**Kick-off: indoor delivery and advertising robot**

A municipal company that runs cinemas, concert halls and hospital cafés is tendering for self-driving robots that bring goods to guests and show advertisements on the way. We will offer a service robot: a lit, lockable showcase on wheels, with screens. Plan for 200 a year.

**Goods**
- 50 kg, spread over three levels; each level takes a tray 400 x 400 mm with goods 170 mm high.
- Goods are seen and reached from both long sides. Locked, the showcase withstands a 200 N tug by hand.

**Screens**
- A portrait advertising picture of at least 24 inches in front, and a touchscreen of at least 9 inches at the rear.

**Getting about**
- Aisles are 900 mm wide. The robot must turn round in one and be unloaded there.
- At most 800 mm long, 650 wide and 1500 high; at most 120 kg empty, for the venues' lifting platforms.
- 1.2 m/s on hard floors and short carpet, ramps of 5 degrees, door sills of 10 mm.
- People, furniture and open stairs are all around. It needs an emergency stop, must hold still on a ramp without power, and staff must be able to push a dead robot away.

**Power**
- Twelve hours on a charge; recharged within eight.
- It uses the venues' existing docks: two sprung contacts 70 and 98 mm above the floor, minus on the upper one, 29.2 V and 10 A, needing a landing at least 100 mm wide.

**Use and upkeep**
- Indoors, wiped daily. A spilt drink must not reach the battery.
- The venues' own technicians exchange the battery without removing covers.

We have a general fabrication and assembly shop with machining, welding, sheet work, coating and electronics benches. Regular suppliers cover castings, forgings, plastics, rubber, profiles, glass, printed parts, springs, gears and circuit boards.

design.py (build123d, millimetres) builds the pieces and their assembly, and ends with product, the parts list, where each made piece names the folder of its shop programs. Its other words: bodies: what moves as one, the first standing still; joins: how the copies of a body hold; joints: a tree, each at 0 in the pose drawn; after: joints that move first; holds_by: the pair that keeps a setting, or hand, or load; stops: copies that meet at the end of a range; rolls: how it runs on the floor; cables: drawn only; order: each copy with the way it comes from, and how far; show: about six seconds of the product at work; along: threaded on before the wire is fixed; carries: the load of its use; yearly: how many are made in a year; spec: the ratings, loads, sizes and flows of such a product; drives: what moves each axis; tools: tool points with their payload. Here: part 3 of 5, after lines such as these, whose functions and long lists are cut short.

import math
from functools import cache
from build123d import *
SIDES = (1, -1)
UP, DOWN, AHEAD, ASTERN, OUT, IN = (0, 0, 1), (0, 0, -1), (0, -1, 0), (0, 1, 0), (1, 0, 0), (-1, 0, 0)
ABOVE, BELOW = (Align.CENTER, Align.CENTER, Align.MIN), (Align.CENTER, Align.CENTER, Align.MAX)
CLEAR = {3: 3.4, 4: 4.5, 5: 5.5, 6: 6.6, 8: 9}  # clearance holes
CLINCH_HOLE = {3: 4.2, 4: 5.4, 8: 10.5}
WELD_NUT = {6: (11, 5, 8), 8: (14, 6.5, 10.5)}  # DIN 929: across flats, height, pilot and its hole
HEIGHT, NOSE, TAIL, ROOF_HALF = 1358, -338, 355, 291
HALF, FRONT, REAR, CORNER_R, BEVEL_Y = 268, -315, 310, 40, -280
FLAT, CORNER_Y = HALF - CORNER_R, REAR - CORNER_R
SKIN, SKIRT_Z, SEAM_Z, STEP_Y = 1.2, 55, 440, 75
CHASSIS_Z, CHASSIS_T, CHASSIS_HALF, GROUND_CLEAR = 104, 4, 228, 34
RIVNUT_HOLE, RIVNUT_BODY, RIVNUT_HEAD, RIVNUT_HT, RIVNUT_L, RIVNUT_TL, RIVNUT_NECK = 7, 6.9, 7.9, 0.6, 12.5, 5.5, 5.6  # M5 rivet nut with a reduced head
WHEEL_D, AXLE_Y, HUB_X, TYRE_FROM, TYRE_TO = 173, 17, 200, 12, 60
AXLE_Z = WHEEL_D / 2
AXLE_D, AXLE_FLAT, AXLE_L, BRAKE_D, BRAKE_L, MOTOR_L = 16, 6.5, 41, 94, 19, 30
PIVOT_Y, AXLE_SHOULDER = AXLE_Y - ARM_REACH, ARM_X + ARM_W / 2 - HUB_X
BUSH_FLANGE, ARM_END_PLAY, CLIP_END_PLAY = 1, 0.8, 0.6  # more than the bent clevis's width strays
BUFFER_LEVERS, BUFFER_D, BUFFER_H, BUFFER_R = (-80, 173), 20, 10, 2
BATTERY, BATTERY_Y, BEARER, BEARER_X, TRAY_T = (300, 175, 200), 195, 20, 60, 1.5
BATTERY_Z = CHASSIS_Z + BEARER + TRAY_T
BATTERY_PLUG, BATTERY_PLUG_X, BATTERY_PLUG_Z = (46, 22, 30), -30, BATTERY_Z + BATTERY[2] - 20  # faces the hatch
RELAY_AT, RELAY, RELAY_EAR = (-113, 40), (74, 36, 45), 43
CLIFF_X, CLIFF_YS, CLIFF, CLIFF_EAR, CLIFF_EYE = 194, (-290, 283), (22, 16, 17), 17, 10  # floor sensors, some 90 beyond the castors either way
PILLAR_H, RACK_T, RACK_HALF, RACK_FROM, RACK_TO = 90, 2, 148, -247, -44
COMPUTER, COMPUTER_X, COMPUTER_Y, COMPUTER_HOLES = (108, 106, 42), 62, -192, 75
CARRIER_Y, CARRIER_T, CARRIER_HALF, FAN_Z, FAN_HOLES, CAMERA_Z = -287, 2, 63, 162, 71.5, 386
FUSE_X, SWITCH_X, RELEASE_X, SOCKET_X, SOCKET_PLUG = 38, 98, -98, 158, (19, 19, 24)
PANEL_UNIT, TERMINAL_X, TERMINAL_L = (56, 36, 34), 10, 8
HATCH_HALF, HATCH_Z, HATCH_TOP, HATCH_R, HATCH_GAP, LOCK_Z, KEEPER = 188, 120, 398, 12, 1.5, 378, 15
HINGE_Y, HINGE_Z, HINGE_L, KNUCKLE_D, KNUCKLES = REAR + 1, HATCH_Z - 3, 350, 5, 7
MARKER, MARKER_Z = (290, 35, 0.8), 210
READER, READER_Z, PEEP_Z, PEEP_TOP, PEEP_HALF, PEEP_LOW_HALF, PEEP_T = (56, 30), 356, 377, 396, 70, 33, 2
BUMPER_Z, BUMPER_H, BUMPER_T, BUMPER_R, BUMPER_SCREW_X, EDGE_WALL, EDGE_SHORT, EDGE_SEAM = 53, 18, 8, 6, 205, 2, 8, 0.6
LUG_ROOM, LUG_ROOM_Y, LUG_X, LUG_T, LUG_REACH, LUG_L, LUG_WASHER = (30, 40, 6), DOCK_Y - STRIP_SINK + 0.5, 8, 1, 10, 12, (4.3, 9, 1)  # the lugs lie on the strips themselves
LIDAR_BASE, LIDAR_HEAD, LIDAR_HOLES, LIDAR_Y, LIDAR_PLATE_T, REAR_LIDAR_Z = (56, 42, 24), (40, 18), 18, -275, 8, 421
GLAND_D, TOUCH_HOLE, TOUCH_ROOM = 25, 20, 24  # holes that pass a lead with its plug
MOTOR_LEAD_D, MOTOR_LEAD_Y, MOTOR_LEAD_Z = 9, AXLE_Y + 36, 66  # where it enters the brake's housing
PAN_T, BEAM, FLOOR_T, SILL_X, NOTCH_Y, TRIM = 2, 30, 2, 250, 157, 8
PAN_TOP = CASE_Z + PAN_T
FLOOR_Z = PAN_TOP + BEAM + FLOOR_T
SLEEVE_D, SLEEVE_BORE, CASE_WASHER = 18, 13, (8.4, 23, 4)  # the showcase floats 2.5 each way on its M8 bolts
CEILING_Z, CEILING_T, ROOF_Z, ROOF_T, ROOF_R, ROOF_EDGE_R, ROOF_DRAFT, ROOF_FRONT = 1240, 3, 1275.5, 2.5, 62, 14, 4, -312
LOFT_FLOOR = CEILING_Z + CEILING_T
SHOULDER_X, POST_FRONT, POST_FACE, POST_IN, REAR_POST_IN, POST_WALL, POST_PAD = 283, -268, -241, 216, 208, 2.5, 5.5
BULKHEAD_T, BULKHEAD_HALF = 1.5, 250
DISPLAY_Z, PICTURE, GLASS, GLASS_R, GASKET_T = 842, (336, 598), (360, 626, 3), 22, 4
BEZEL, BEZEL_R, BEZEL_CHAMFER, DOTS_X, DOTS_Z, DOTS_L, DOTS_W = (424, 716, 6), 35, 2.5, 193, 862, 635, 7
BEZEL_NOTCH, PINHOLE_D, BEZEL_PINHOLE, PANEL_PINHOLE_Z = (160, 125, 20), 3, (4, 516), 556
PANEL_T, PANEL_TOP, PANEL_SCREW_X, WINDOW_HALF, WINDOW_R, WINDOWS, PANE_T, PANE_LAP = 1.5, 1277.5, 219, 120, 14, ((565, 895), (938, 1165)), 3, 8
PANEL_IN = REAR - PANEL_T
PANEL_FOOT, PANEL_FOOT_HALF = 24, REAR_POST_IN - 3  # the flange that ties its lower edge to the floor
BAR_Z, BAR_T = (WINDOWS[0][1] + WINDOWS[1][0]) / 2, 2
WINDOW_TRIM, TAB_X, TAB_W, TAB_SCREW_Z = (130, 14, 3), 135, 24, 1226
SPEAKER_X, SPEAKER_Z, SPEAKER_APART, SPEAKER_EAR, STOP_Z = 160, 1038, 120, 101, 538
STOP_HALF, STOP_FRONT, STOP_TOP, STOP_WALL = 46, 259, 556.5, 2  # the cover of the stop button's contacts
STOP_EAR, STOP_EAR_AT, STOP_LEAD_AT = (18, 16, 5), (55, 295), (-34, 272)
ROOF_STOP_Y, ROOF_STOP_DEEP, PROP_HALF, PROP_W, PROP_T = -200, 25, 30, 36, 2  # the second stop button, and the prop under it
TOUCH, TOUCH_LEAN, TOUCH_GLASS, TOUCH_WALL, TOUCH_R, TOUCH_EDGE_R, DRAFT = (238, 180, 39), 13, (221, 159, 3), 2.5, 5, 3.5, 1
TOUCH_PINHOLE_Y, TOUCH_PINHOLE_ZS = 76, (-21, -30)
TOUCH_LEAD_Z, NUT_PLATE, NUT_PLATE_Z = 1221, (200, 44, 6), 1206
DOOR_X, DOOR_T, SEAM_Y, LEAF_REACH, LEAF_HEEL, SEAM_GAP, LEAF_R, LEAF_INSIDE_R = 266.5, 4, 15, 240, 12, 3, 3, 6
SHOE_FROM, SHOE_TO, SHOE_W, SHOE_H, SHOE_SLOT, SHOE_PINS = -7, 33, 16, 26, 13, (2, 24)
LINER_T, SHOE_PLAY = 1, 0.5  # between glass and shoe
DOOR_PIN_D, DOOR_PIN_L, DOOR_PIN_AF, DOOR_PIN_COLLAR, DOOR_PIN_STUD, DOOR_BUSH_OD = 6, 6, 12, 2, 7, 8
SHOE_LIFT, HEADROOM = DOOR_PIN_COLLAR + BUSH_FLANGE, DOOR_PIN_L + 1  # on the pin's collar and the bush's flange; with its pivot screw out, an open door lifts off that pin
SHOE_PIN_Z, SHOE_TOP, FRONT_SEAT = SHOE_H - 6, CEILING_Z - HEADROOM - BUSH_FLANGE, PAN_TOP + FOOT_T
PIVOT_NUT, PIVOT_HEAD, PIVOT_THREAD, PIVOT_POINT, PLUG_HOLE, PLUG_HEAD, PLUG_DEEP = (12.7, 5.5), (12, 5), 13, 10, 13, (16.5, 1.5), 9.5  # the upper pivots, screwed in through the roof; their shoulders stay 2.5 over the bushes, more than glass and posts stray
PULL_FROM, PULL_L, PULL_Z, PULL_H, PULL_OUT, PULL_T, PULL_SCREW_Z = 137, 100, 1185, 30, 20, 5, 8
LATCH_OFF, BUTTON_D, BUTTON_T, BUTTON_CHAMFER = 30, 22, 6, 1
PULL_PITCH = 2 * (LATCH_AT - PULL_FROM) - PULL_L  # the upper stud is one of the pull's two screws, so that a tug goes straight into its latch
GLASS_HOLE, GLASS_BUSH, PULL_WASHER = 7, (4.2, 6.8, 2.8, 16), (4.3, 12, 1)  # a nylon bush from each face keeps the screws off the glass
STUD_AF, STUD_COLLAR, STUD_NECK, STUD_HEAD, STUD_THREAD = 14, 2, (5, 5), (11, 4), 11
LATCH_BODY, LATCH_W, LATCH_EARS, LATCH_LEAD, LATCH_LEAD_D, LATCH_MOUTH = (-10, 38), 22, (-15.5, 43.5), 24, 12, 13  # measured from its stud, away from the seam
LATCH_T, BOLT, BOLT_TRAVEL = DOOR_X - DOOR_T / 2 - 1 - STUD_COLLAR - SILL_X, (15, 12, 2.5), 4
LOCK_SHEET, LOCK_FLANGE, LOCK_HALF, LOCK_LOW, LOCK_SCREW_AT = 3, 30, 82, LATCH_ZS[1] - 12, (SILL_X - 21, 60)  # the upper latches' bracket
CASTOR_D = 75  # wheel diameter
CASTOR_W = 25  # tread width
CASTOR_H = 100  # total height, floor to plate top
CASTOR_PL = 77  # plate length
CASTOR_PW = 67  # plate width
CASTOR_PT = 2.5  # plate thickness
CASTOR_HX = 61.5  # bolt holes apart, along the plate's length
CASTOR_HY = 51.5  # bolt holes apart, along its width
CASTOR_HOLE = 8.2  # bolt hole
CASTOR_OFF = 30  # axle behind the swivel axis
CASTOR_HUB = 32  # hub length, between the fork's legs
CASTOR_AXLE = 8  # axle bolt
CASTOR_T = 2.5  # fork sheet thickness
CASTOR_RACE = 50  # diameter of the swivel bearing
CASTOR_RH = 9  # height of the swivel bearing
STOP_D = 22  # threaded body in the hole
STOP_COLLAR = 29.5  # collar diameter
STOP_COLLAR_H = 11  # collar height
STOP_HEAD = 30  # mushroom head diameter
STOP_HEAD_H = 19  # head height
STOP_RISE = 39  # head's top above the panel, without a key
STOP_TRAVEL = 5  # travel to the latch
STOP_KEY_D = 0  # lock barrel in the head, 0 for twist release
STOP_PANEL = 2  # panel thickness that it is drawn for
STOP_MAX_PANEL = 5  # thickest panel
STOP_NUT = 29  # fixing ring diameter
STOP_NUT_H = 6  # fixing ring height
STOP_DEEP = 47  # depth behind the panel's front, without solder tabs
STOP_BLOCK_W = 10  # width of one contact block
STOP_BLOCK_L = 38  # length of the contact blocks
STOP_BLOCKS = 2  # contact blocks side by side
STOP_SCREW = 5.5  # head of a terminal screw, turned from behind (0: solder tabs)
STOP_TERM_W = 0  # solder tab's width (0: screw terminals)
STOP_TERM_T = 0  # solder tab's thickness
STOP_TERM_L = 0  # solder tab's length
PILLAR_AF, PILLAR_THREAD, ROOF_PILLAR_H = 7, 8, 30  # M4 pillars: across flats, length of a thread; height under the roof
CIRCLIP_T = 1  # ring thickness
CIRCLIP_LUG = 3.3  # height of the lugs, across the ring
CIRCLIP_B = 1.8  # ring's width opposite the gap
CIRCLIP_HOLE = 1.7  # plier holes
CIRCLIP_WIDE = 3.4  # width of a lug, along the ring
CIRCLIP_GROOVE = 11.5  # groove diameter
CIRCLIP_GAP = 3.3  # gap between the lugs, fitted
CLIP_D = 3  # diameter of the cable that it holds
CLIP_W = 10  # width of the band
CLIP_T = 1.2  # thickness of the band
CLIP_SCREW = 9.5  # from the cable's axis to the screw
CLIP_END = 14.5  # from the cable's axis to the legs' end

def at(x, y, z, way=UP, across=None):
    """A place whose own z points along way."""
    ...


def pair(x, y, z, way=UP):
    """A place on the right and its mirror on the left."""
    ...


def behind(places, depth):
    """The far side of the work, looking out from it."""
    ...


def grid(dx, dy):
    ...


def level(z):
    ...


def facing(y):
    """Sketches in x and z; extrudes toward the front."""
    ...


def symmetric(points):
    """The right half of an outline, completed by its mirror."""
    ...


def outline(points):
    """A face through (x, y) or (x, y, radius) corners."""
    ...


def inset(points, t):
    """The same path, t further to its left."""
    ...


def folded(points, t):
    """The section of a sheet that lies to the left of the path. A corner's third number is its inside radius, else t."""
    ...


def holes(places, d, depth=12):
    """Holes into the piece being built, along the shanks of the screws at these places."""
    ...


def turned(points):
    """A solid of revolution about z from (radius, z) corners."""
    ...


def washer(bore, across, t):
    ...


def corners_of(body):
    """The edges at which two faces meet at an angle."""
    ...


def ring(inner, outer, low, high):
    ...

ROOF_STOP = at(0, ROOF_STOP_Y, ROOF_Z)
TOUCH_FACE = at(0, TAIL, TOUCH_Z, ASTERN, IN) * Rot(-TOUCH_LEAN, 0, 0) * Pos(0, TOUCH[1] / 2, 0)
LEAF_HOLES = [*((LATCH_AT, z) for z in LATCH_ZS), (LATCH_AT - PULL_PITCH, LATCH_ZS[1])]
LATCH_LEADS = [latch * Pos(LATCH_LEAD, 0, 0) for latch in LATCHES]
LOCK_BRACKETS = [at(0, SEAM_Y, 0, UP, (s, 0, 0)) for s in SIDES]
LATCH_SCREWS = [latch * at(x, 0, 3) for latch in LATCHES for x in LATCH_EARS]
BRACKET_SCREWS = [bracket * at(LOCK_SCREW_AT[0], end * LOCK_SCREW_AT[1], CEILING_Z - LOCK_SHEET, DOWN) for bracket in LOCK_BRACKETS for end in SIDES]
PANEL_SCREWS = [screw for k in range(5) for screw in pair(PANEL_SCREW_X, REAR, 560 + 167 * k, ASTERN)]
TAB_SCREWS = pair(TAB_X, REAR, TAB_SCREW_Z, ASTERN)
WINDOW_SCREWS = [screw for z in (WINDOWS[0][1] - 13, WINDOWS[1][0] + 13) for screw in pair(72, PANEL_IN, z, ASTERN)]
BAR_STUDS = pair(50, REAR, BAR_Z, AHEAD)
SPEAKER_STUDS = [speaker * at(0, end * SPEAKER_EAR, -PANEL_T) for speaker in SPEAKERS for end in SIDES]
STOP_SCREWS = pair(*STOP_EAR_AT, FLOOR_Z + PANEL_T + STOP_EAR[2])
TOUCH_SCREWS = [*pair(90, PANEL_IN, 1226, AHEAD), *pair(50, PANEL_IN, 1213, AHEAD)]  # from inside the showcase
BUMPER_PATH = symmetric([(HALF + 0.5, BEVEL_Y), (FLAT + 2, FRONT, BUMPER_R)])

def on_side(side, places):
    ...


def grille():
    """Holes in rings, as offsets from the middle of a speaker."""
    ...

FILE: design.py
def make_rear_panel():
    with BuildPart() as panel:
        with BuildSketch(Plane.YZ):
            add(folded([(REAR, FLOOR_Z + 0.5), (REAR, PANEL_TOP), (REAR - 16, PANEL_TOP)], PANEL_T))
        extrude(amount=FLAT - 0.5, both=True)
        with Locations((0, REAR, FLOOR_Z)):  # reliefs beside the foot
            Box(2 * (PANEL_FOOT_HALF + PANEL_T), 10, 3 * PANEL_T, align=ABOVE, mode=Mode.SUBTRACT)
        with BuildSketch(Plane.YZ):
            add(folded([(REAR - PANEL_FOOT, FLOOR_Z), (REAR, FLOOR_Z), (REAR, FLOOR_Z + 10)], PANEL_T))
        extrude(amount=PANEL_FOOT_HALF, both=True)
        with BuildSketch(facing(REAR)):
            for low, high in WINDOWS:
                with Locations((0, (low + high) / 2)):
                    RectangleRounded(2 * WINDOW_HALF, high - low, WINDOW_R)
            with Locations(*[(x + dx, SPEAKER_Z + z + dz) for x, z in grid(2 * SPEAKER_X, SPEAKER_APART) for dx, dz in grille()]):
                Circle(2.1)
            with Locations(*[(s * 196, SPEAKER_Z + 9 * (k - 2.5)) for s in SIDES for k in range(6)]):
                Circle(1.75)
            with Locations((0, STOP_Z)):  # for a 22 mm control unit
                Circle(22.3 / 2)
            with Locations((0, PANEL_PINHOLE_Z)):
                Circle(PINHOLE_D / 2)
            with Locations((0, TOUCH_LEAD_Z)):  # the touchscreen's lead and its USB-C plug
                Circle(TOUCH_HOLE / 2)
        extrude(amount=PANEL_T, mode=Mode.SUBTRACT)
        holes(PANEL_SCREWS + TAB_SCREWS + STOP_SCREWS, CLEAR[4])
        holes(TOUCH_SCREWS, CLEAR[4])
        holes(behind(BAR_STUDS + SPEAKER_STUDS, 0), 3)
    return panel.part


def window(low, high, screws):
    with BuildPart() as pane:
        with BuildSketch(facing(PANEL_IN)):
            with Locations((0, (low + high) / 2)):
                RectangleRounded(2 * (WINDOW_HALF + PANE_LAP), high - low + 2 * PANE_LAP, WINDOW_R + 2)
        extrude(amount=PANE_T)
        holes(screws, 5)
    return pane.part


def make_lower_window():
    return window(*WINDOWS[0], WINDOW_SCREWS[:2])


def make_upper_window():
    return window(*WINDOWS[1], WINDOW_SCREWS[2:])


def make_window_bar():
    with BuildPart() as bar:
        with BuildSketch(facing(PANEL_IN - PANE_T)):
            with Locations((0, BAR_Z)):
                RectangleRounded(2 * WINDOW_HALF + 10, WINDOWS[1][0] - WINDOWS[0][1] + 46, 4)
        extrude(amount=BAR_T)
        holes(WINDOW_SCREWS, CLINCH_HOLE[4])
        holes(behind(BAR_STUDS, 0), CLEAR[3])
    return bar.part


def make_window_trim():
    with BuildPart() as trim:
        with BuildSketch():
            RectangleRounded(*WINDOW_TRIM[:2], 2)
        extrude(amount=WINDOW_TRIM[2])
    return trim.part


def stop_cover_form(less):
    """The box over the contacts, less a wall. It is open to the floor and to the rear panel."""
    with BuildPart() as form:
        with BuildSketch(facing(PANEL_IN)):
            add(outline(symmetric([(STOP_HALF - less, FLOOR_Z), (STOP_HALF - less, STOP_TOP - less, 2 * STOP_WALL - less)])))
        extrude(amount=PANEL_IN - STOP_FRONT - less)
    return form.part


def make_stop_cover():
    toe, top = REAR - PANEL_FOOT - 0.5, FLOOR_Z + PANEL_T
    with BuildPart() as cover:  # props the panel behind the stop button, and keeps goods, hands and spills off its contacts
        add(stop_cover_form(0))
        with BuildSketch(level(top)):
            with Locations((0, STOP_EAR_AT[1])):
                RectangleRounded(2 * STOP_EAR_AT[0] + STOP_EAR[0], STOP_EAR[1], 3)
        extrude(amount=STOP_EAR[2])
        add(stop_cover_form(STOP_WALL), mode=Mode.SUBTRACT)
        with BuildSketch(Plane.YZ):  # steps over the panel's foot
            add(outline([(toe, FLOOR_Z), (PANEL_IN, FLOOR_Z), (PANEL_IN, top + 2), (PANEL_IN - 2, top), (toe, top)]))
        extrude(amount=STOP_HALF, both=True, mode=Mode.SUBTRACT)
        holes(STOP_SCREWS, CLEAR[4])
    return cover.part


def make_stop_prop():
    with BuildPart() as prop:  # carries a blow on the roof's stop button down to the roof plate
        with BuildSketch(facing(ROOF_STOP_Y)):
            add(folded(symmetric([(PROP_HALF, LOFT_FLOOR), (PROP_HALF, ROOF_Z - ROOF_T)]), PROP_T))
        extrude(amount=PROP_W / 2, both=True)
        holes([ROOF_STOP], STOP_D + 0.3)
    return prop.part


def touch_form(less):
    """The housing's outside, less a wall, behind the plane of the screen. It stands on the rear panel and reaches over the roof."""
    with BuildPart() as form:
        with BuildSketch(level(-TOUCH_GLASS[2])):
            RectangleRounded(TOUCH[0] - 2 * less, TOUCH[1] - 2 * less, TOUCH_R - less)
        extrude(amount=less + TOUCH_GLASS[2] - TOUCH[2], taper=DRAFT)
        with BuildSketch(Plane(TOUCH_FACE.inverse() * Plane.YZ.location)):
            add(outline([(REAR + less, 1100), (REAR + less, PANEL_TOP + 1 + less, 1 + less), (250, PANEL_TOP + 1 + less), (250, 1100)]))
        extrude(amount=TOUCH[0], both=True, mode=Mode.SUBTRACT)
        rim = form.faces().sort_by(Axis.Z)[-1].edges()
        fillet([edge for edge in corners_of(form.part) if edge not in rim], TOUCH_EDGE_R - less)
    return form.part


TOUCH_HOLES = [TOUCH_FACE.inverse() * screw for screw in behind(TOUCH_SCREWS, PANEL_T + TOUCH_WALL)]
TOUCH_LEAD = [TOUCH_FACE.inverse() * at(0, REAR + TOUCH_WALL, TOUCH_LEAD_Z, ASTERN)]
TOUCH_PINHOLES = [hole for z in TOUCH_PINHOLE_ZS for hole in pair(TOUCH[0] / 2, TOUCH_PINHOLE_Y, z, OUT)]


def make_touch_housing():
    with BuildPart() as housing:
        add(touch_form(0))
        add(touch_form(TOUCH_WALL), mode=Mode.SUBTRACT)
        holes(TOUCH_HOLES, CLEAR[4], TOUCH_WALL)
        holes(TOUCH_LEAD, TOUCH_ROOM, TOUCH_WALL)
        holes(TOUCH_PINHOLES, PINHOLE_D, 2 * TOUCH_WALL)
    return housing.part


def make_touch_plate():
    half, notch, high = NUT_PLATE[0] / 2, TOUCH_ROOM / 2 + 2, TOUCH_LEAD_Z + TOUCH_ROOM / 2 + 2
    with BuildPart() as plate:  # clamps the housing's wall to the rear panel
        with BuildSketch(facing(REAR + TOUCH_WALL)):
            add(outline(symmetric([(half, NUT_PLATE_Z + NUT_PLATE[1], 4), (half, NUT_PLATE_Z, 4), (notch, NUT_PLATE_Z, 2), (notch, high, 6)])))
        extrude(amount=-NUT_PLATE[2])
        holes(TOUCH_SCREWS, 4)
    return plate.part


def make_touch_bezel():
    with BuildPart() as bezel:
        with BuildSketch():
            RectangleRounded(*TOUCH[:2], TOUCH_R)
            RectangleRounded(TOUCH_GLASS[0] + 1, TOUCH_GLASS[1] + 1, 1, mode=Mode.SUBTRACT)
            with Locations((0, 5 - TOUCH[1] / 2)):  # microphone
                Circle(1.5, mode=Mode.SUBTRACT)
        extrude(amount=-TOUCH_GLASS[2])
    return bezel.part


# ---------------------------------------------------------------- doors
def leaf_outline(stands_on):
    """From the pivot to the seam, with notches for the shoes. A leaf that stands on the floor steps down beyond the collar."""
    tip, notch, low, high, grip = LEAF_REACH - SEAM_GAP / 2, SHOE_TO + 1 + LEAF_INSIDE_R, PAN_TOP + 2, CEILING_Z - 2, SHOE_H - SHOE_SLOT + LINER_T
    foot, head, step = stands_on + SHOE_LIFT + grip, SHOE_TOP - grip, SEAM_Y + LEAF_REACH - NOTCH_Y + 4
    under = [(notch, stands_on + 2, LEAF_R), (step, stands_on + 2, LEAF_INSIDE_R), (step, low, LEAF_R)] if stands_on == FLOOR_Z else [(notch, low, LEAF_R)]
    return [(-LEAF_HEEL, foot, LEAF_R), (notch, foot, LEAF_INSIDE_R), *under, (tip, low, LEAF_R), (tip, high, LEAF_R), (notch, high, LEAF_R), (notch, head, LEAF_INSIDE_R), (-LEAF_HEEL, head, LEAF_R)]


def leaf(stands_on):
    with BuildPart() as pane:  # of toughened glass: 20 N on the seam move it 2
        with BuildSketch(Plane.XZ):
            add(outline(leaf_outline(stands_on)))
            with Locations(*LEAF_HOLES):
                Circle(GLASS_HOLE / 2, mode=Mode.SUBTRACT)
        extrude(amount=DOOR_T / 2, both=True)
    return pane.part


def make_front_leaf():
    return leaf(FRONT_SEAT)


def make_rear_leaf():
    return leaf(FLOOR_Z)


SLOT_HALF, SLOT_FLOOR = DOOR_T / 2 + LINER_T, SHOE_H - SHOE_SLOT
SHOE_PROFILE = [(SHOE_W / 2, 0, 0.5), (SHOE_W / 2, SHOE_H, 0.8), (SLOT_HALF + SHOE_PLAY, SHOE_H, 0.5), (SLOT_HALF + SHOE_PLAY, SLOT_FLOOR),
                (-SLOT_HALF, SLOT_FLOOR), (-SLOT_HALF, SHOE_H, 0.5), (-SHOE_W / 2, SHOE_H, 0.8), (-SHOE_W / 2, 0, 0.5)]
SHOE_BORE, SHOE_TAPS = 9, [at(x, SHOE_W / 2, SHOE_PIN_Z, ASTERN) for x in SHOE_PINS]


def make_door_shoe():
    with BuildPart() as shoe:  # two set screws press the glass, in its liner, against the far cheek
        with BuildSketch(Plane.YZ.offset(SHOE_FROM)):
            add(outline(SHOE_PROFILE))
        extrude(amount=SHOE_TO - SHOE_FROM)
        holes([at(0, 0, 0, DOWN)], DOOR_BUSH_OD, SHOE_BORE)  # H7 for the bush
        holes(SHOE_TAPS, 4, SHOE_W / 2)
    return shoe.part


def make_shoe_liner():
    with BuildPart() as liner:
        with BuildSketch(Plane.YZ.offset(SHOE_FROM)):
            add(outline(symmetric([(SLOT_HALF, SLOT_FLOOR, 0.5), (SLOT_HALF, SHOE_H), (DOOR_T / 2, SHOE_H), (DOOR_T / 2, SLOT_FLOOR + LINER_T)])))
        extrude(amount=SHOE_TO - SHOE_FROM)
    return liner.part


PULL_PROFILE = [(0, 0, 0.5), (PULL_T, 0, 0.5), (PULL_T, PULL_H - 11, 0.8), (PULL_OUT - 2, 0, 0.8), (PULL_OUT, 1.5, 0.8), (0, PULL_H + 1, 0.6)]
PULL_TAPS = [at(0, end * PULL_PITCH / 2, PULL_SCREW_Z, IN) for end in SIDES]


def make_door_pull():
    with BuildPart() as pull:
        with BuildSketch(Plane.XZ):
            add(outline(PULL_PROFILE))
        extrude(amount=PULL_L / 2, both=True)
        holes(PULL_TAPS, 4, PULL_T + 1)
    return pull.part


def make_door_button():
    with BuildPart() as button:  # the nut of a lower latch's stud
        Cylinder(BUTTON_D / 2, BUTTON_T, align=ABOVE)
        chamfer(button.edges().filter_by(GeomType.CIRCLE).sort_by(Axis.Z)[-1], BUTTON_CHAMFER)
        holes([at(0, 0, BUTTON_T)], 4)
    return button.part


def make_lock_bracket():
    own = lambda places: [LOCK_BRACKETS[0].inverse() * place for place in on_side(1, places)]
    with BuildPart() as bracket:  # hangs under the roof plate, with a latch behind each pull
        with BuildSketch(Plane.XZ):
            add(folded([(SILL_X, LOCK_LOW), (SILL_X, CEILING_Z), (SILL_X - LOCK_FLANGE, CEILING_Z)], LOCK_SHEET))
        extrude(amount=LOCK_HALF, both=True)
        holes(own(BRACKET_SCREWS), CLEAR[4])
        holes(own(LATCH_SCREWS[8:]), CLINCH_HOLE[4])
        holes(own(LATCH_LEADS[4:]), LATCH_LEAD_D)
    return bracket.part


# ---------------------------------------------------------------- bought: the hub motor, along its axle
MOTOR_FROM, MOTOR_TO, DRUM_TO, AXLE_END = 34 - MOTOR_L / 2, 34 + MOTOR_L / 2, 55, AXLE_SHOULDER - AXLE_L


def make_hub_axle():
    r = AXLE_D / 2
    with BuildPart() as axle:
        add(turned([(4, AXLE_END), (r - 0.7, AXLE_END), (r, AXLE_END + 0.7), (r, AXLE_SHOULDER), (11, AXLE_SHOULDER), (11, 9), (8.5, 9), (8.5, 58), (0, 58), (0, 30), (4, 30)]))
        with Locations((AXLE_FLAT, 0, AXLE_SHOULDER)):
            Box(5, AXLE_D, AXLE_L, align=(Align.MIN, Align.CENTER, Align.MAX), mode=Mode.SUBTRACT)
    return axle.part


def make_hub_stator():
    with BuildPart() as stator:
        with BuildSketch(level(MOTOR_FROM)):
            Circle(58)
            Circle(38, mode=Mode.SUBTRACT)
            with PolarLocations(52, 27):
                Rectangle(14, 5, mode=Mode.SUBTRACT)
        extrude(amount=MOTOR_L)
        add(ring(8.5, 38, 30, 35))
    return stator.part


def make_hub_winding():
    with BuildPart() as winding:
        add(ring(44, 55, MOTOR_FROM - 5, MOTOR_FROM))
        add(ring(44, 55, MOTOR_TO, MOTOR_TO + 5))
        with PolarLocations(50, 27):
            with Locations((0, 0, MOTOR_FROM)):
                Box(9, 4.6, MOTOR_L, align=ABOVE)
    return winding.part


def make_hub_encoder():
    with BuildPart() as encoder:
        add(ring(8.5, 28, 23, 24.6))
        with Locations((18.5, 0, 23)):
            Box(5, 6, 1.5, align=BELOW)
    return encoder.part


def make_hub_brake():
    back = AXLE_SHOULDER + 1  # inboard of the wheel; the cover's nose reaches in and carries its disc
    return turned([(11, back), (BRAKE_D / 2, back, 1), (BRAKE_D / 2, back + BRAKE_L, 1), (22.5, back + BRAKE_L), (22.5, -4.5), (11, -4.5)])


def make_hub_magnets():
    with BuildPart() as magnets:
        add(ring(58.6, 61.6, MOTOR_FROM, MOTOR_TO))
        with Locations((0, 0, MOTOR_FROM)):
            with PolarLocations(58.6, 30):
                Box(4, 1, MOTOR_L, align=ABOVE, mode=Mode.SUBTRACT)
    return magnets.part


def make_hub_back_iron():
    return ring(61.6, 66, TYRE_FROM, DRUM_TO)  # the steel drum that carries the magnets and closes their flux


def make_hub_shell():
    return turned([(66, DRUM_TO), (66, TYRE_TO, 1), (46, TYRE_TO, 2), (42, 65, 3), (0, 65), (0, 60), (15.5, 60), (15.5, 58), (17.5, 58), (17.5, 47.5), (25, 47.5), (25, DRUM_TO)])


def make_hub_cover():
    with BuildPart() as cover:
        add(turned([(16, -4), (22, -4), (22, 4), (25, 8), (66, 8, 1), (66, TYRE_FROM), (21, TYRE_FROM), (21, 20.5), (17.5, 20.5), (17.5, 9), (16, 9)]))
        with Locations((0, 0, 8)):
            with PolarLocations(61, 6):
                Cylinder(3.5, 2, align=BELOW)
    return cover.part


def make_hub_seal():
    return turned([(11.05, 5), (16, 4.2), (16, 8.5), (13, 8.5), (11.05, 6.5)])


def make_hub_tyre():
    with BuildPart() as tyre:
        add(turned([(66, TYRE_FROM), (AXLE_Z, TYRE_FROM, 11), (AXLE_Z, TYRE_TO, 11), (66, TYRE_TO)]))
        for z in (27, 43):
            add(ring(AXLE_Z - 2, AXLE_Z + 1, z, z + 2), mode=Mode.SUBTRACT)
    return tyre.part


def make_hub_inner_ring():
    with BuildPart() as inner:  # 6003: 17 x 35 x 10
        add(ring(8.5, 11.2, 0, 10))
        with Locations((0, 0, 5)):
            with PolarLocations(12.8, 10):
                Sphere(2.1)
    return inner.part


def make_hub_outer_ring():
    return turned([(11.5, 0.2), (15, 0.2), (15, 0), (17.5, 0), (17.5, 10), (15, 10), (15, 9.8), (11.5, 9.8), (11.5, 9), (15, 9), (15, 1), (11.5, 1)])


# ---------------------------------------------------------------- bought: castor
def make_castor_plate():
    with BuildPart() as plate:
        with Locations((0, 0, -CASTOR_PT / 2)):
            Box(CASTOR_PL, CASTOR_PW, CASTOR_PT)
        fillet(plate.edges().filter_by(Axis.Z), 2.5 * CASTOR_PT)
        with GridLocations(CASTOR_HX, CASTOR_HY, 2, 2):
            Hole(CASTOR_HOLE / 2)
        with Locations((0, 0, -CASTOR_PT)):  # upper ball race
            Cone(0.36 * CASTOR_RACE, 0.46 * CASTOR_RACE, 0.45 * CASTOR_RH, rotation=(180, 0, 0), align=(Align.CENTER, Align.CENTER, Align.MIN))
        floor = CASTOR_PT + CASTOR_RH + CASTOR_T
        with Locations((0, 0, -floor / 2 - 0.2)):  # king pin, riveted under the fork
            Cylinder(CASTOR_AXLE / 2 + 1, floor + 0.4 - CASTOR_PT)
        with Locations((0, 0, -floor - 0.2)):
            Cone(0.8 * CASTOR_AXLE + 1, 0.6 * CASTOR_AXLE, 0.3 * CASTOR_AXLE, rotation=(180, 0, 0), align=(Align.CENTER, Align.CENTER, Align.MIN))
        Cylinder(0.8 * CASTOR_AXLE, CASTOR_PT, mode=Mode.SUBTRACT)  # the pin's head lies sunk in the plate
    return plate.part


def make_castor_fork():
    top, axle = -CASTOR_PT - CASTOR_RH, CASTOR_D / 2 - CASTOR_H
    with BuildPart() as fork:
        with BuildSketch(Plane.YZ):  # bent sheet: a crown and two legs
            with Locations((0, top - CASTOR_H)):
                RectangleRounded(CASTOR_HUB + 2 * CASTOR_T, 2 * CASTOR_H, 2.5 * CASTOR_T)
                RectangleRounded(CASTOR_HUB, 2 * CASTOR_H - 2 * CASTOR_T, 1.5 * CASTOR_T, mode=Mode.SUBTRACT)
        extrude(amount=2 * CASTOR_D, both=True)
        with BuildSketch(Plane.XZ):  # outline from the side
            with Locations((-CASTOR_OFF, axle)):
                Circle(1.3 * CASTOR_AXLE)
            with Locations((0, top - CASTOR_RH / 2)):
                Rectangle(CASTOR_RACE, CASTOR_RH)
            make_hull()
        extrude(amount=CASTOR_D, both=True, mode=Mode.INTERSECT)
        with Locations((0, 0, top)):  # lower ball race
            Cone(CASTOR_RACE / 2, 0.46 * CASTOR_RACE, 0.5 * CASTOR_RH, align=(Align.CENTER, Align.CENTER, Align.MIN))
        with Locations((0, 0, top)):
            Cylinder(CASTOR_AXLE / 2 + 1.1, 3 * CASTOR_RH, mode=Mode.SUBTRACT)
        with Locations(Location((-CASTOR_OFF, 0, axle), (90, 0, 0))):
            Cylinder(CASTOR_AXLE / 2, CASTOR_HUB + 2 * CASTOR_T + 1.6 * CASTOR_AXLE)
        for side in (-1, 1):  # bolt head and nut
            with BuildSketch(Plane((-CASTOR_OFF, side * (CASTOR_HUB / 2 + CASTOR_T), axle), (1, 0, 0), (0, side, 0))):
                RegularPolygon(0.8 * CASTOR_AXLE, 6, major_radius=False)
            extrude(amount=0.65 * CASTOR_AXLE)
    return fork.part


def make_castor_wheel():
    with BuildPart() as wheel:
        with Locations(Location((-CASTOR_OFF, 0, CASTOR_D / 2 - CASTOR_H), (90, 0, 0))):
            Cylinder(CASTOR_D / 2, CASTOR_W)
        fillet(wheel.edges().filter_by(GeomType.CIRCLE), 0.16 * CASTOR_W)
        for side in (-1, 1):
            with Locations(Location((-CASTOR_OFF, side * CASTOR_W / 2, CASTOR_D / 2 - CASTOR_H), (90, 0, 0))):
                Cylinder(0.38 * CASTOR_D, 0.06 * CASTOR_W, mode=Mode.SUBTRACT)  # the rim lies in from the tread
                Cylinder(0.33 * CASTOR_D, 0.6 * CASTOR_W, mode=Mode.SUBTRACT)
        with Locations(Location((-CASTOR_OFF, 0, CASTOR_D / 2 - CASTOR_H), (90, 0, 0))):
            Cylinder(0.9 * CASTOR_AXLE + 2, CASTOR_HUB - 0.4)
            Cylinder(CASTOR_AXLE / 2 + 0.1, 2 * CASTOR_HUB, mode=Mode.SUBTRACT)
    return wheel.part


# ---------------------------------------------------------------- bought: small mechanical parts
def make_bush(bore, od, length, flange):
    end = BUSH_FLANGE - length
    return turned([(bore / 2, BUSH_FLANGE), (flange / 2, BUSH_FLANGE), (flange / 2, 0), (od / 2, 0), (od / 2, end + 0.6), (od / 2 - 0.35, end), (bore / 2, end)])


def make_circlip_ring():
    inner = CIRCLIP_GROOVE / 2  # it sits on the groove's floor
    across = CIRCLIP_GAP / 2 + CIRCLIP_WIDE / 2  # from the middle to a plier hole
    with BuildPart() as ring:
        with BuildSketch() as flat:
            with Locations((0, 0.2 * CIRCLIP_B)):
                Circle(inner + 0.8 * CIRCLIP_B)  # off centre: the ring thins towards its lugs
            with Locations((-across, -0.6 * inner), (across, -0.6 * inner)):
                Rectangle(CIRCLIP_WIDE, inner + CIRCLIP_LUG, align=(Align.CENTER, Align.MAX))
            Circle(inner + CIRCLIP_LUG, mode=Mode.INTERSECT)
            Circle(inner, mode=Mode.SUBTRACT)
            Rectangle(CIRCLIP_GAP, inner + 2 * CIRCLIP_LUG, align=(Align.CENTER, Align.MAX), mode=Mode.SUBTRACT)
            fillet(flat.vertices(), 0.15 * CIRCLIP_B)
            down = math.sqrt((inner + CIRCLIP_LUG - CIRCLIP_HOLE) ** 2 - across**2)
            with Locations((-across, -down), (across, -down)):
                Circle(CIRCLIP_HOLE / 2, mode=Mode.SUBTRACT)  # for the pliers
        extrude(amount=CIRCLIP_T)
    return ring.part


def make_buffer():
    return turned([(0, -10), (3, -10), (3, 0), (BUFFER_D / 2, 0), (BUFFER_D / 2, BUFFER_H, BUFFER_R), (0, BUFFER_H)])


def make_rivet_nut():
    with BuildPart() as nut:
        Cylinder(RIVNUT_HEAD / 2, RIVNUT_HT, align=ABOVE)
        Cylinder(RIVNUT_BODY / 2, RIVNUT_L - RIVNUT_HT, align=BELOW)
        chamfer(nut.faces().sort_by(Axis.Z)[0].edges(), 0.4)
        with Locations((0, 0, (RIVNUT_HT - RIVNUT_L) / 2 - 0.3)):
            with PolarLocations(RIVNUT_BODY / 2, 24):  # straight knurl
                Box(0.3, 0.06 * RIVNUT_BODY, RIVNUT_L - RIVNUT_HT - 0.6, mode=Mode.SUBTRACT)
        Cylinder(5 / 2, 3 * RIVNUT_L, mode=Mode.SUBTRACT)
        with Locations((0, 0, RIVNUT_HT - RIVNUT_L + RIVNUT_TL)):  # the neck that folds
            Cylinder(RIVNUT_NECK / 2, RIVNUT_L, align=ABOVE, mode=Mode.SUBTRACT)
    return nut.part


def make_weld_nut(d):
    flats, high, pilot = WELD_NUT[d]
    with BuildPart() as nut:
        with BuildSketch():
            RegularPolygon(flats / 2, 6, major_radius=False)
        extrude(amount=high)
        Cylinder(pilot / 2 - 0.05, 0.8, align=BELOW)
        Cylinder(d / 2, 2 * high, mode=Mode.SUBTRACT)
    return nut.part


def make_gland():
    with BuildPart() as gland:  # its halves close round the motor's lead, behind the plug
        add(turned([(0, -8), (GLAND_D / 2 - 0.7, -8), (GLAND_D / 2, -7.3), (GLAND_D / 2, 7), (14, 7), (14, 24, 5), (0, 24)]))
        with BuildSketch(Plane.XY, level(7)):
            RegularPolygon(14.5, 6, major_radius=False)
        extrude(amount=5)
        Cylinder(MOTOR_LEAD_D / 2 + 0.05, 60, mode=Mode.SUBTRACT)
    return gland.part


def make_grommet(hole, bore, panel):
    r = hole / 2
    return turned([(bore / 2, 2, 1), (r + 2, 2, 1), (r + 2, 0), (r, 0), (r, -panel), (r + 1.2, -panel), (r, -panel - 1.5), (bore / 2, -panel - 1.5, 0.5)])


def make_rack_pillar():
    with BuildPart() as pillar:
        with BuildSketch():
            RegularPolygon(PILLAR_AF / 2, 6, major_radius=False)
        extrude(amount=PILLAR_H)
        Cylinder(2, PILLAR_THREAD, align=BELOW)
        holes([at(0, 0, PILLAR_H)], 4, PILLAR_THREAD)
    return pillar.part


def make_roof_pillar():
    with BuildPart() as pillar:
        with BuildSketch():
            RegularPolygon(PILLAR_AF / 2, 6, major_radius=False)
        extrude(amount=ROOF_PILLAR_H)
        holes([at(0, 0, ROOF_PILLAR_H), at(0, 0, 0, DOWN)], 4, PILLAR_THREAD)
    return pillar.part


def make_sleeve():
    return washer(SLEEVE_BORE, SLEEVE_D, BEAM)


def make_door_pin():
    r, tip = DOOR_PIN_D / 2 - 0.03, DOOR_PIN_COLLAR + DOOR_PIN_L
    with BuildPart() as pin:  # screwed down onto its collar
        add(turned([(0, -DOOR_PIN_STUD), (2.4, -DOOR_PIN_STUD), (3, 0.6 - DOOR_PIN_STUD), (3, 0), (r, DOOR_PIN_COLLAR), (r, tip - 1), (r - 0.6, tip), (0, tip)]))
        with BuildSketch():
            RegularPolygon(DOOR_PIN_AF / 2, 6, major_radius=False)
        extrude(amount=DOOR_PIN_COLLAR)
    return pin.part


def make_pivot_screw():
    r, (across, high), tip = DOOR_PIN_D / 2 - 0.03, PIVOT_HEAD, -PIVOT_THREAD - PIVOT_POINT
    with BuildPart() as screw:  # screwed down onto its head; its point runs in the door's bush
        add(turned([(0, tip), (r - 1, tip), (r, tip + 1.7), (r, -PIVOT_THREAD), (3.4, -PIVOT_THREAD), (4, 0.6 - PIVOT_THREAD), (4, 0), (across / 2, 0), (across / 2, high, 0.5), (0, high)]))
        with BuildSketch(level(high)):
            RegularPolygon(2.5, 6, major_radius=False)
        extrude(amount=-3.5, mode=Mode.SUBTRACT)
    return screw.part


def make_pivot_nut():
    return turned([(4, -1.4), (CLINCH_HOLE[8] / 2, -1.4), (CLINCH_HOLE[8] / 2, 0), (PIVOT_NUT[0] / 2, 0), (PIVOT_NUT[0] / 2, PIVOT_NUT[1]), (4, PIVOT_NUT[1])])


def make_roof_plug():
    r, (across, high) = PLUG_HOLE / 2 - 0.05, PLUG_HEAD
    with BuildPart() as plug:
        add(turned([(0, 0), (r - 1, 0), (r - 1, -PLUG_DEEP), (r - 0.4, -PLUG_DEEP), (r + 0.4, -ROOF_T - 0.6), (r, -ROOF_T), (r, 0), (across / 2, 0), (across / 2, high, 1), (0, high)]))
        with Locations((0, 0, -0.8)):  # slots between its fingers
            with PolarLocations(r, 4):
                Box(4, 1.5, PLUG_DEEP, align=BELOW, mode=Mode.SUBTRACT)
    return plug.part


def make_latch_stud():
    (neck, neck_l), (head, head_l) = STUD_NECK, STUD_HEAD
    under = STUD_COLLAR + neck_l
    with BuildPart() as pin:  # its cone pushes the bolt aside as the door shuts
        add(turned([(0, -STUD_THREAD), (1.5, -STUD_THREAD), (2, 0.5 - STUD_THREAD), (2, 0), (neck / 2, 0), (neck / 2, under), (head / 2, under), (head / 2, under + 0.5), (2, under + head_l), (0, under + head_l)]))
        with BuildSketch():
            RegularPolygon(STUD_AF / 2, 6, major_radius=False)
        extrude(amount=STUD_COLLAR)
    return pin.part


def make_cable_clip():
    r = CLIP_D / 2 + CLIP_T
    with BuildPart() as clip:  # drawn closed
        with BuildSketch(Plane.XZ):
            Rectangle(CLIP_END, 2 * CLIP_T, align=(Align.MIN, Align.MIN))
            with Locations((0, r)):
                Circle(r)
                Circle(CLIP_D / 2, mode=Mode.SUBTRACT)
        extrude(amount=CLIP_W / 2, both=True)
        holes([at(CLIP_SCREW, 0, 2 * CLIP_T)], CLEAR[4])
    return clip.part


def hinge_half(way):
    """One leaf of the piano hinge: the upper for way = 1. Its knuckles alternate with the other's."""
    step, inside = HINGE_L / KNUCKLES, REAR - SKIN - HINGE_Y
    with BuildPart() as half:
        with Locations((0, inside - 0.5, way * 9)):
            Box(HINGE_L, 1, 12)
        for k in range(way > 0, KNUCKLES, 2):
            with BuildSketch(Plane.YZ.offset((k - KNUCKLES / 2) * step + 0.15)):
                Circle(KNUCKLE_D / 2)
                add(outline([(inside - 1, way * 3.5), (inside - 1, way * 1.5), (-1.5, 0), (-1.5, way * 1.8), (inside, way * 2.8), (inside, way * 3.5)]))
                if way > 0:
                    Circle(1.3, mode=Mode.SUBTRACT)
            extrude(amount=step - 0.3)
        if way < 0:
            Cylinder(1.25, HINGE_L - 1, rotation=(0, 90, 0))
    return half.part


def make_lock_barrel():
    with BuildPart() as barrel:
        Cylinder(9.5, 16, align=BELOW)
        Box(19, 16, 32, mode=Mode.INTERSECT)
        add(turned([(0, 0), (12.5, 0), (12.5, 5), (10.5, 9), (0, 9)]))
        Cylinder(6.55, 48, mode=Mode.SUBTRACT)
    return barrel.part


def make_lock_plug():
    with BuildPart() as plug:
        add(turned([(0, 9), (6.5, 9), (6.5, -16.2), (0, -16.2)]))
        with Locations((0, 0, 9)):
            Box(2.3, 7.8, 16, align=BELOW, mode=Mode.SUBTRACT)  # keyway
    return plug.part


def make_lock_cam():
    with BuildPart() as cam:
        with BuildSketch(level(-SKIN - KEEPER)):
            add(outline([(-8, -8, 7.9), (26, -8, 3), (26, 8, 3), (-8, 8, 7.9)]))
        extrude(amount=-2)
        with BuildSketch(level(-SKIN - KEEPER)):
            RegularPolygon(4, 6, major_radius=False)
        extrude(amount=-5.5)
    return cam.part


def make_lock_nut():
    with BuildPart() as nut:
        with BuildSketch(level(-SKIN)):
            RegularPolygon(11, 6, major_radius=False)
            Circle(9.55, mode=Mode.SUBTRACT)
        extrude(amount=-3)
    return nut.part


def make_dock_marker():
    with BuildPart() as marker:
        Box(*MARKER, align=ABOVE)
    return marker.part


def make_cover_glass():
    with BuildPart() as glass:
        with BuildSketch():
            RectangleRounded(*GLASS[:2], GLASS_R)
        extrude(amount=GLASS[2])
    return glass.part


# ---------------------------------------------------------------- bought: electrics
def make_stop_body():
    with BuildPart() as body:
        Cylinder(STOP_COLLAR / 2, STOP_COLLAR_H, align=(Align.CENTER, Align.CENTER, Align.MIN))
        fillet(body.edges().group_by(Axis.Z)[-1], 1.2)
        Cylinder(STOP_D / 2, STOP_MAX_PANEL + STOP_NUT_H + 2, rotation=(180, 0, 0), align=(Align.CENTER, Align.CENTER, Align.MIN))
        with Locations((0, 0, STOP_COLLAR_H)):
            Cylinder(0.41 * STOP_D + 0.15, 2 * STOP_TRAVEL + 2, mode=Mode.SUBTRACT)  # the head's stem slides here
    return body.part

def make_stop_head():
    with BuildPart() as head:
        with Locations((0, 0, STOP_RISE - STOP_HEAD_H / 2)):
            Cylinder(STOP_HEAD / 2, STOP_HEAD_H)
        fillet(head.edges().group_by(Axis.Z)[-1], 0.5 * STOP_HEAD_H)
        fillet(head.edges().group_by(Axis.Z)[0], 1.5)
        with Locations((0, 0, STOP_COLLAR_H - 0.8)):
            Cylinder(0.41 * STOP_D, STOP_RISE - STOP_COLLAR_H - 2, align=(Align.CENTER, Align.CENTER, Align.MIN))
        if STOP_KEY_D:
            with Locations((0, 0, STOP_RISE - 1)):
                Cylinder(STOP_KEY_D / 2, 5, align=(Align.CENTER, Align.CENTER, Align.MIN))
            with Locations((0, 0, STOP_RISE + 4)):
                Box(2, 0.55 * STOP_KEY_D, 6, mode=Mode.SUBTRACT)  # keyway
        else:
            with BuildSketch(Plane.XY.offset(STOP_RISE)):  # arrows that show the way to turn
                for a in (0, 120, 240):
                    SlotArc(CenterArc((0, 0), 0.19 * STOP_HEAD, a, 60), 0.035 * STOP_HEAD)
                    with Locations(Location((0.19 * STOP_HEAD * math.cos(math.radians(a)), 0.19 * STOP_HEAD * math.sin(math.radians(a)), 0), (0, 0, a + 30))):
                        RegularPolygon(0.07 * STOP_HEAD, 3)
            extrude(amount=-0.7, mode=Mode.SUBTRACT)
    return head.part


def make_stop_nut():
    with BuildPart() as nut:
        with Locations((0, 0, -STOP_PANEL - STOP_NUT_H / 2)):
            Cylinder(STOP_NUT / 2, STOP_NUT_H)
            with PolarLocations(STOP_NUT / 2, 12):
                Cylinder(0.05 * STOP_NUT, STOP_NUT_H, mode=Mode.SUBTRACT)
            Cylinder(STOP_D / 2, STOP_NUT_H, mode=Mode.SUBTRACT)
    return nut.part


def make_stop_contacts():
    top = -STOP_MAX_PANEL - STOP_NUT_H - 2
    with BuildPart() as contacts:
        with Locations((0, 0, top - 3)):
            Box(STOP_COLLAR, STOP_COLLAR, 6)  # coupling on the body's end
        fillet(contacts.edges().filter_by(Axis.Z), 2)
        with Locations((0, 0, (top - 6 - STOP_DEEP) / 2)):
            with GridLocations(STOP_BLOCK_W, 0, STOP_BLOCKS, 1):
                Box(STOP_BLOCK_W - 0.3, STOP_BLOCK_L, STOP_DEEP + top - 6)
        if STOP_SCREW:
            with GridLocations(STOP_BLOCK_W, STOP_BLOCK_L, STOP_BLOCKS, 2):
                with Locations((0, 0, 8 - STOP_DEEP)):
                    Box(4.5, 12, 4.5, mode=Mode.SUBTRACT)  # the wire goes in at the block's end
            with GridLocations(STOP_BLOCK_W, STOP_BLOCK_L - 10, STOP_BLOCKS, 2):
                with Locations((0, 0, -STOP_DEEP)):
                    Cylinder(STOP_SCREW / 2 + 0.5, 6, mode=Mode.SUBTRACT)
                with Locations((0, 0, 2.2 - STOP_DEEP)):
                    Cylinder(STOP_SCREW / 2, 2.4)  # terminal screw, sunk
                with Locations((0, 0, 1 - STOP_DEEP)):
                    Box(STOP_SCREW, 1, 1.6, mode=Mode.SUBTRACT)
        else:
            with Locations((0, 0, -STOP_DEEP - STOP_TERM_L / 2)):
                with GridLocations(STOP_BLOCK_W, STOP_BLOCK_L - 1.6 * STOP_TERM_W, STOP_BLOCKS, 2):
                    Box(STOP_TERM_W, STOP_TERM_T, STOP_TERM_L)
    return contacts.part


def make_roof_stop_contacts():
    top = -STOP_MAX_PANEL - STOP_NUT_H - 2
    with BuildPart() as contacts:  # flat enough for the room under the roof
        with Locations((0, 0, top)):
            Box(STOP_COLLAR, STOP_COLLAR, ROOF_STOP_DEEP + top, align=BELOW)
        fillet(contacts.edges().filter_by(Axis.Z), 2)
    return contacts.part


BATTERY_SOCKET = at(BATTERY_PLUG_X, BATTERY[1] / 2, BATTERY_PLUG_Z - BATTERY_Z, ASTERN, IN)
BATTERY_LEADS = {"plus": 18, "charge plus": 11, "minus": 4, "return": -3, "data": -8, "charge minus": -13, "service": -18}  # along the plug's top


def plug_nose():
    with BuildPart() as nose:  # keyed by one corner
        with BuildSketch():
            add(outline([(-20, -10, 2), (20, -10, 2), (20, 4), (14, 10), (-20, 10, 2)]))
        extrude(amount=-15)
    return nose.part


def make_battery():
    with BuildPart() as battery:
        Box(*BATTERY, align=ABOVE)
        fillet(battery.edges().filter_by(Axis.Z), 8)
        with Locations((0, BATTERY[1] / 2, BATTERY[2] - 70)):  # finger recess
            Box(110, 30, 28, mode=Mode.SUBTRACT)
        add(BATTERY_SOCKET * plug_nose(), mode=Mode.SUBTRACT)
    return battery.part


def make_battery_plug():
    width, depth, height = BATTERY_PLUG
    with BuildPart() as plug:
        with BuildSketch():
            RectangleRounded(width, height, 3)
        extrude(amount=depth)
        add(plug_nose())
    return plug.part


def make_lug():
    with BuildPart() as lug:
        with BuildSketch():
            Circle(4.75)
            SlotCenterPoint((LUG_REACH / 2, 0), (LUG_REACH, 0), 5.6)
            Circle(2.15, mode=Mode.SUBTRACT)
        extrude(amount=LUG_T)
        with Locations((LUG_REACH, 0, 0)):
            Cylinder(2.8, LUG_L, align=ABOVE)
    return lug.part


def eared_base(length, width, ear):
    with BuildPart() as base:
        with BuildSketch():
            RectangleRounded(length, width, 4)
            with Locations((ear, 0), (-ear, 0)):
                Circle(CLEAR[4] / 2, mode=Mode.SUBTRACT)
        extrude(amount=3)
    return base.part


def make_servo_drive():
    with BuildPart() as drive:
        add(eared_base(176, 97, 82))
        Box(150, 97, 31, align=ABOVE)
        with Locations((0, 0, 31)):
            with GridLocations(8, 0, 17, 1):
                Box(4, 50, 6, align=BELOW, mode=Mode.SUBTRACT)
            with Locations((-48, -38), (0, -38), (48, -38), (0, 38), (-48, 38)):  # motors and supply; bus and brakes
                Box(36, 12, 10, align=ABOVE)
    return drive.part


def make_converter():
    with BuildPart() as converter:
        add(eared_base(98, 74, 43))
        Box(74, 74, 32, align=ABOVE)
        with Locations((0, 0, 32)):
            with GridLocations(8, 0, 8, 1):
                Box(4, 74, 10, align=BELOW, mode=Mode.SUBTRACT)
    return converter.part


def make_contactor():
    with BuildPart() as contactor:
        add(eared_base(66, 40, 27))
        Cylinder(19.5, 42, align=ABOVE)
        with Locations((9, 0, 42), (-9, 0, 42)):
            Cylinder(4, 7, align=ABOVE)
    return contactor.part


def make_edge_relay():
    with BuildPart() as relay:
        add(eared_base(2 * RELAY_EAR + 12, RELAY[1], RELAY_EAR))
        Box(*RELAY, align=ABOVE)
    return relay.part


def make_cliff_sensor():
    with BuildPart() as sensor:  # looks down through the chassis
        add(eared_base(2 * CLIFF_EAR + 10, CLIFF[1], CLIFF_EAR))
        Box(*CLIFF, align=ABOVE)
        Cylinder(CLIFF_EYE / 2, CHASSIS_T, align=BELOW)
    return sensor.part


def make_computer():
    with BuildPart() as computer:
        Box(*COMPUTER, align=ABOVE)
        fillet(computer.edges().filter_by(Axis.Z), 6)
        with Locations((0, 0, COMPUTER[2])):
            with GridLocations(8, 0, 12, 1):
                Box(4, 56, 8, align=BELOW, mode=Mode.SUBTRACT)
            with Locations((0, 41), (0, -41)):  # rows of sockets
                Box(96, 14, 5, align=ABOVE)
        holes([at(x, y, 0, DOWN) for x, y in grid(COMPUTER_HOLES, COMPUTER_HOLES)], 4, 8)
    return computer.part


def panel_unit(knob, bolts=False):
    """A switch, fuse holder or socket behind the switch plate; its knob, cap or plug stands through it."""
    with BuildPart() as unit:
        Box(*PANEL_UNIT, align=BELOW)
        Cylinder(13.5, 10, align=ABOVE)
        Box(*knob, align=ABOVE)
        holes(pair(22, 0, 0), 4, 8)
        if bolts:
            with Locations(*[at(s * TERMINAL_X, 0, -PANEL_UNIT[2], DOWN, OUT) for s in SIDES]):
                add(make_terminal(), mode=Mode.SUBTRACT)
    return unit.part


def make_terminal():
    with BuildPart() as terminal:  # an M6 bolt whose head is moulded into the housing, with its nut
        with BuildSketch(Plane.XY, level(-8)):
            RegularPolygon(5, 6, major_radius=False)
        extrude(amount=5)
        with Locations((0, 0, -8)):
            Cylinder(3, TERMINAL_L + 8, align=ABOVE)
    return terminal.part


def make_main_switch():
    return panel_unit((7, 25, 22), bolts=True)


def make_fuse_holder():
    return panel_unit((18, 18, 14), bolts=True)


def make_release_switch():
    return panel_unit((7, 25, 18))


def make_socket():
    return panel_unit(SOCKET_PLUG)


def make_fan_frame():
    with BuildPart() as frame:
        with BuildSketch():
            RectangleRounded(80, 80, 4)
            Circle(38.2, mode=Mode.SUBTRACT)
            with Locations(*grid(FAN_HOLES, FAN_HOLES)):
                Circle(2.15, mode=Mode.SUBTRACT)
        extrude(amount=25)
        Cylinder(17.5, 3, align=ABOVE)
        with PolarLocations(27.5, 4):
            Box(23, 4, 3, align=ABOVE)
    return frame.part


def make_fan_rotor():
    with BuildPart() as rotor:
        with Locations((0, 0, 3)):
            Cylinder(17.5, 21, align=ABOVE)
        with PolarLocations(25, 7):
            with Locations((0, 0, 14)):
                Box(20, 22, 1.2, rotation=(45, 0, 0))
    return rotor.part


def make_depth_camera():
    with BuildPart() as camera:
        with BuildSketch():
            SlotOverall(90, 25)
        extrude(amount=24)
        holes([at(x, 0, 24) for x in (-30, -10, 20, 32)], 8, 1.5)
        holes(pair(22.5, 0, 0, DOWN), 3, 6)
    return camera.part


def make_card_reader():
    with BuildPart() as reader:
        Box(*READER, 3, align=ABOVE)
        chamfer(reader.edges().group_by(Axis.Z)[-1], 1)
        Box(READER[0] - 6, READER[1] - 6, 9, align=BELOW)
    return reader.part


def make_lidar_base():
    with BuildPart() as base:
        with BuildSketch():
            RectangleRounded(*LIDAR_BASE[:2], 8)
        extrude(amount=LIDAR_BASE[2])
        chamfer(base.edges().group_by(Axis.Z)[-1], 0.8)
        holes(pair(LIDAR_HOLES, 0, 0, DOWN), 3, 6)
    return base.part


def make_lidar_head():
    return turned([(0, LIDAR_BASE[2]), (LIDAR_HEAD[0] / 2, LIDAR_BASE[2]), (LIDAR_HEAD[0] / 2, LIDAR_BASE[2] + LIDAR_HEAD[1], 2), (0, LIDAR_BASE[2] + LIDAR_HEAD[1])])


EDGE_DEEP = FRONT - BUMPER_T - NOSE
EDGE_END, EDGE_CORNER = (Vector(*point) for point in inset(BUMPER_PATH, BUMPER_T)[:2])
EDGE_WAY = (EDGE_CORNER - EDGE_END).normalized()
MITRE = Plane(EDGE_CORNER, z_dir=EDGE_WAY + Vector(IN))


def edge_length(start, way, length, keep):
    """A straight length of the profile, cut off at the right corner's mitre."""
    half = BUMPER_H / 2
    with BuildPart() as edge:  # hollow: it switches within 2, and gives 9 more; its end caps are left off
        with BuildSketch(Plane(start, x_dir=Vector(UP).cross(way), z_dir=way)):
            for wall, mode in ((0, Mode.ADD), (EDGE_WALL, Mode.SUBTRACT)):
                add(outline([(wall, wall - half), (EDGE_DEEP - wall, wall - half, 7 - wall), (EDGE_DEEP - wall, half - wall, 7 - wall), (wall, half - wall)]), mode=mode)
        extrude(amount=length)
        split(bisect_by=MITRE.offset(EDGE_SEAM / 2 * (1 if keep == Keep.TOP else -1)), keep=keep)
    return edge.part


def make_safety_edge():
    with BuildPart() as edge:  # no length is bent, so that none is switched by its own fitting
        add(edge_length(EDGE_CORNER + Vector(EDGE_DEEP, 0), Vector(IN), EDGE_CORNER.X + EDGE_DEEP, Keep.TOP))
        mirror(about=Plane.YZ)
    return edge.part


def make_safety_edge_wing():
    return edge_length(EDGE_END + EDGE_WAY * EDGE_SHORT, EDGE_WAY, (EDGE_CORNER - EDGE_END).length + EDGE_DEEP, Keep.BOTTOM)


DISPLAY_DEEP = POST_FRONT - BULKHEAD_T - (FRONT + SKIN + 0.7 * GASKET_T)


def make_display():
    with BuildPart() as display:
        with BuildSketch():
            RectangleRounded(300, 420, 10)
        extrude(amount=DISPLAY_DEEP - 14)
        with Locations((0, 0, DISPLAY_DEEP)):
            Box(PICTURE[0] + 24, PICTURE[1] + 26, 14, align=BELOW)
            Box(PICTURE[0] + 3, PICTURE[1] + 3, 2, align=BELOW, mode=Mode.SUBTRACT)
        holes([at(x, y, 0, DOWN) for x, y in grid(100, 200)], 4, 8)
    return display.part


def make_display_screen():
    with BuildPart() as screen:
        with Locations((0, 0, DISPLAY_DEEP)):
            Box(*PICTURE, 2, align=BELOW)
    return screen.part


def make_touch_glass():
    with BuildPart() as glass:
        Box(*TOUCH_GLASS, align=BELOW)
    return glass.part


def make_touch_module():
    with BuildPart() as module:
        with Locations((0, 0, -TOUCH_GLASS[2])):
            Box(TOUCH_GLASS[0] + 9, TOUCH_GLASS[1] + 7, 8, align=BELOW)
    return module.part


def make_speaker():
    with BuildPart() as speaker:
        with BuildSketch():
            RectangleRounded(58, 2 * SPEAKER_EAR - 14, 8)
        extrude(amount=28)
        with BuildSketch():
            SlotOverall(2 * SPEAKER_EAR + 14, 14, rotation=90)
        extrude(amount=3)
        with Locations(*[(0, end * SPEAKER_APART / 2, 0) for end in SIDES]):
            Cone(25, 9, 9, align=ABOVE, mode=Mode.SUBTRACT)
        holes([at(0, end * SPEAKER_EAR, 3) for end in SIDES], CLEAR[3])
    return speaker.part


BOLT_AT = (STUD_NECK[0] / 2 + 0.2, 0, LATCH_T - STUD_NECK[1] + 0.3)
FROM_CORNER = (Align.MIN, Align.CENTER, Align.MIN)


def make_door_latch():
    (near, far), (first, last) = LATCH_BODY, LATCH_EARS
    with BuildPart() as latch:
        with Locations(((first + last) / 2, 0, 0)):
            add(eared_base(last - first + 11, LATCH_W, (last - first) / 2))
        with Locations((near, 0, 0)):
            Box(far - near, LATCH_W, LATCH_T, align=FROM_CORNER)
        holes([at(0, 0, LATCH_T)], LATCH_MOUTH, LATCH_T - 1.5)
        with Locations(Pos(BOLT_AT) * Pos(0, 0, -0.1)):
            Box(BOLT[0] + BOLT_TRAVEL, BOLT[1] + 0.2, BOLT[2] + 0.2, align=FROM_CORNER, mode=Mode.SUBTRACT)
    return latch.part


def make_latch_bolt():
    with BuildPart() as bolt:  # stands 2.8 behind the stud's head
        with Locations(BOLT_AT):
            Box(*BOLT, align=FROM_CORNER)
    return bolt.part


def make_light_bar(width, depth, length):
    with BuildPart() as bar:  # its back lies on x = 0
        with BuildSketch():
            add(outline([(0, -width / 2), (depth, -width / 2, width / 3), (depth, width / 2, width / 3), (0, width / 2)]))
        extrude(amount=length)
    return bar.part


def make_dot_strip():
    with BuildPart() as strip:
        Box(DOTS_W - 1.5, DOTS_L, 1.5, align=ABOVE)
        with GridLocations(0, DOTS_L / 48, 1, 48):
            Box(DOTS_W - 2, 8, BEZEL[2], align=ABOVE)
    return strip.part


def make_antenna():
    with BuildPart() as antenna:
        Box(110, 22, 14, align=ABOVE)
        fillet(antenna.edges().filter_by(Axis.Z), 4)
    return antenna.part


# ---------------------------------------------------------------- bought: standard fasteners
BUTTON_HEAD = {3: (5.7, 1.65, 2), 4: (7.6, 2.2, 2.5), 5: (9.5, 2.75, 3), 6: (10.5, 3.3, 4), 8: (14, 4.4, 5)}
SOCKET_HEAD = {4: (7, 4, 3), 6: (10, 6, 5), 8: (13, 8, 6)}
CLINCH_BODY = {3: (6.3, 1.5), 4: (7.9, 2)}
HEXAGON_NUT = {3: (5.5, 2.4), 4: (7, 3.2)}
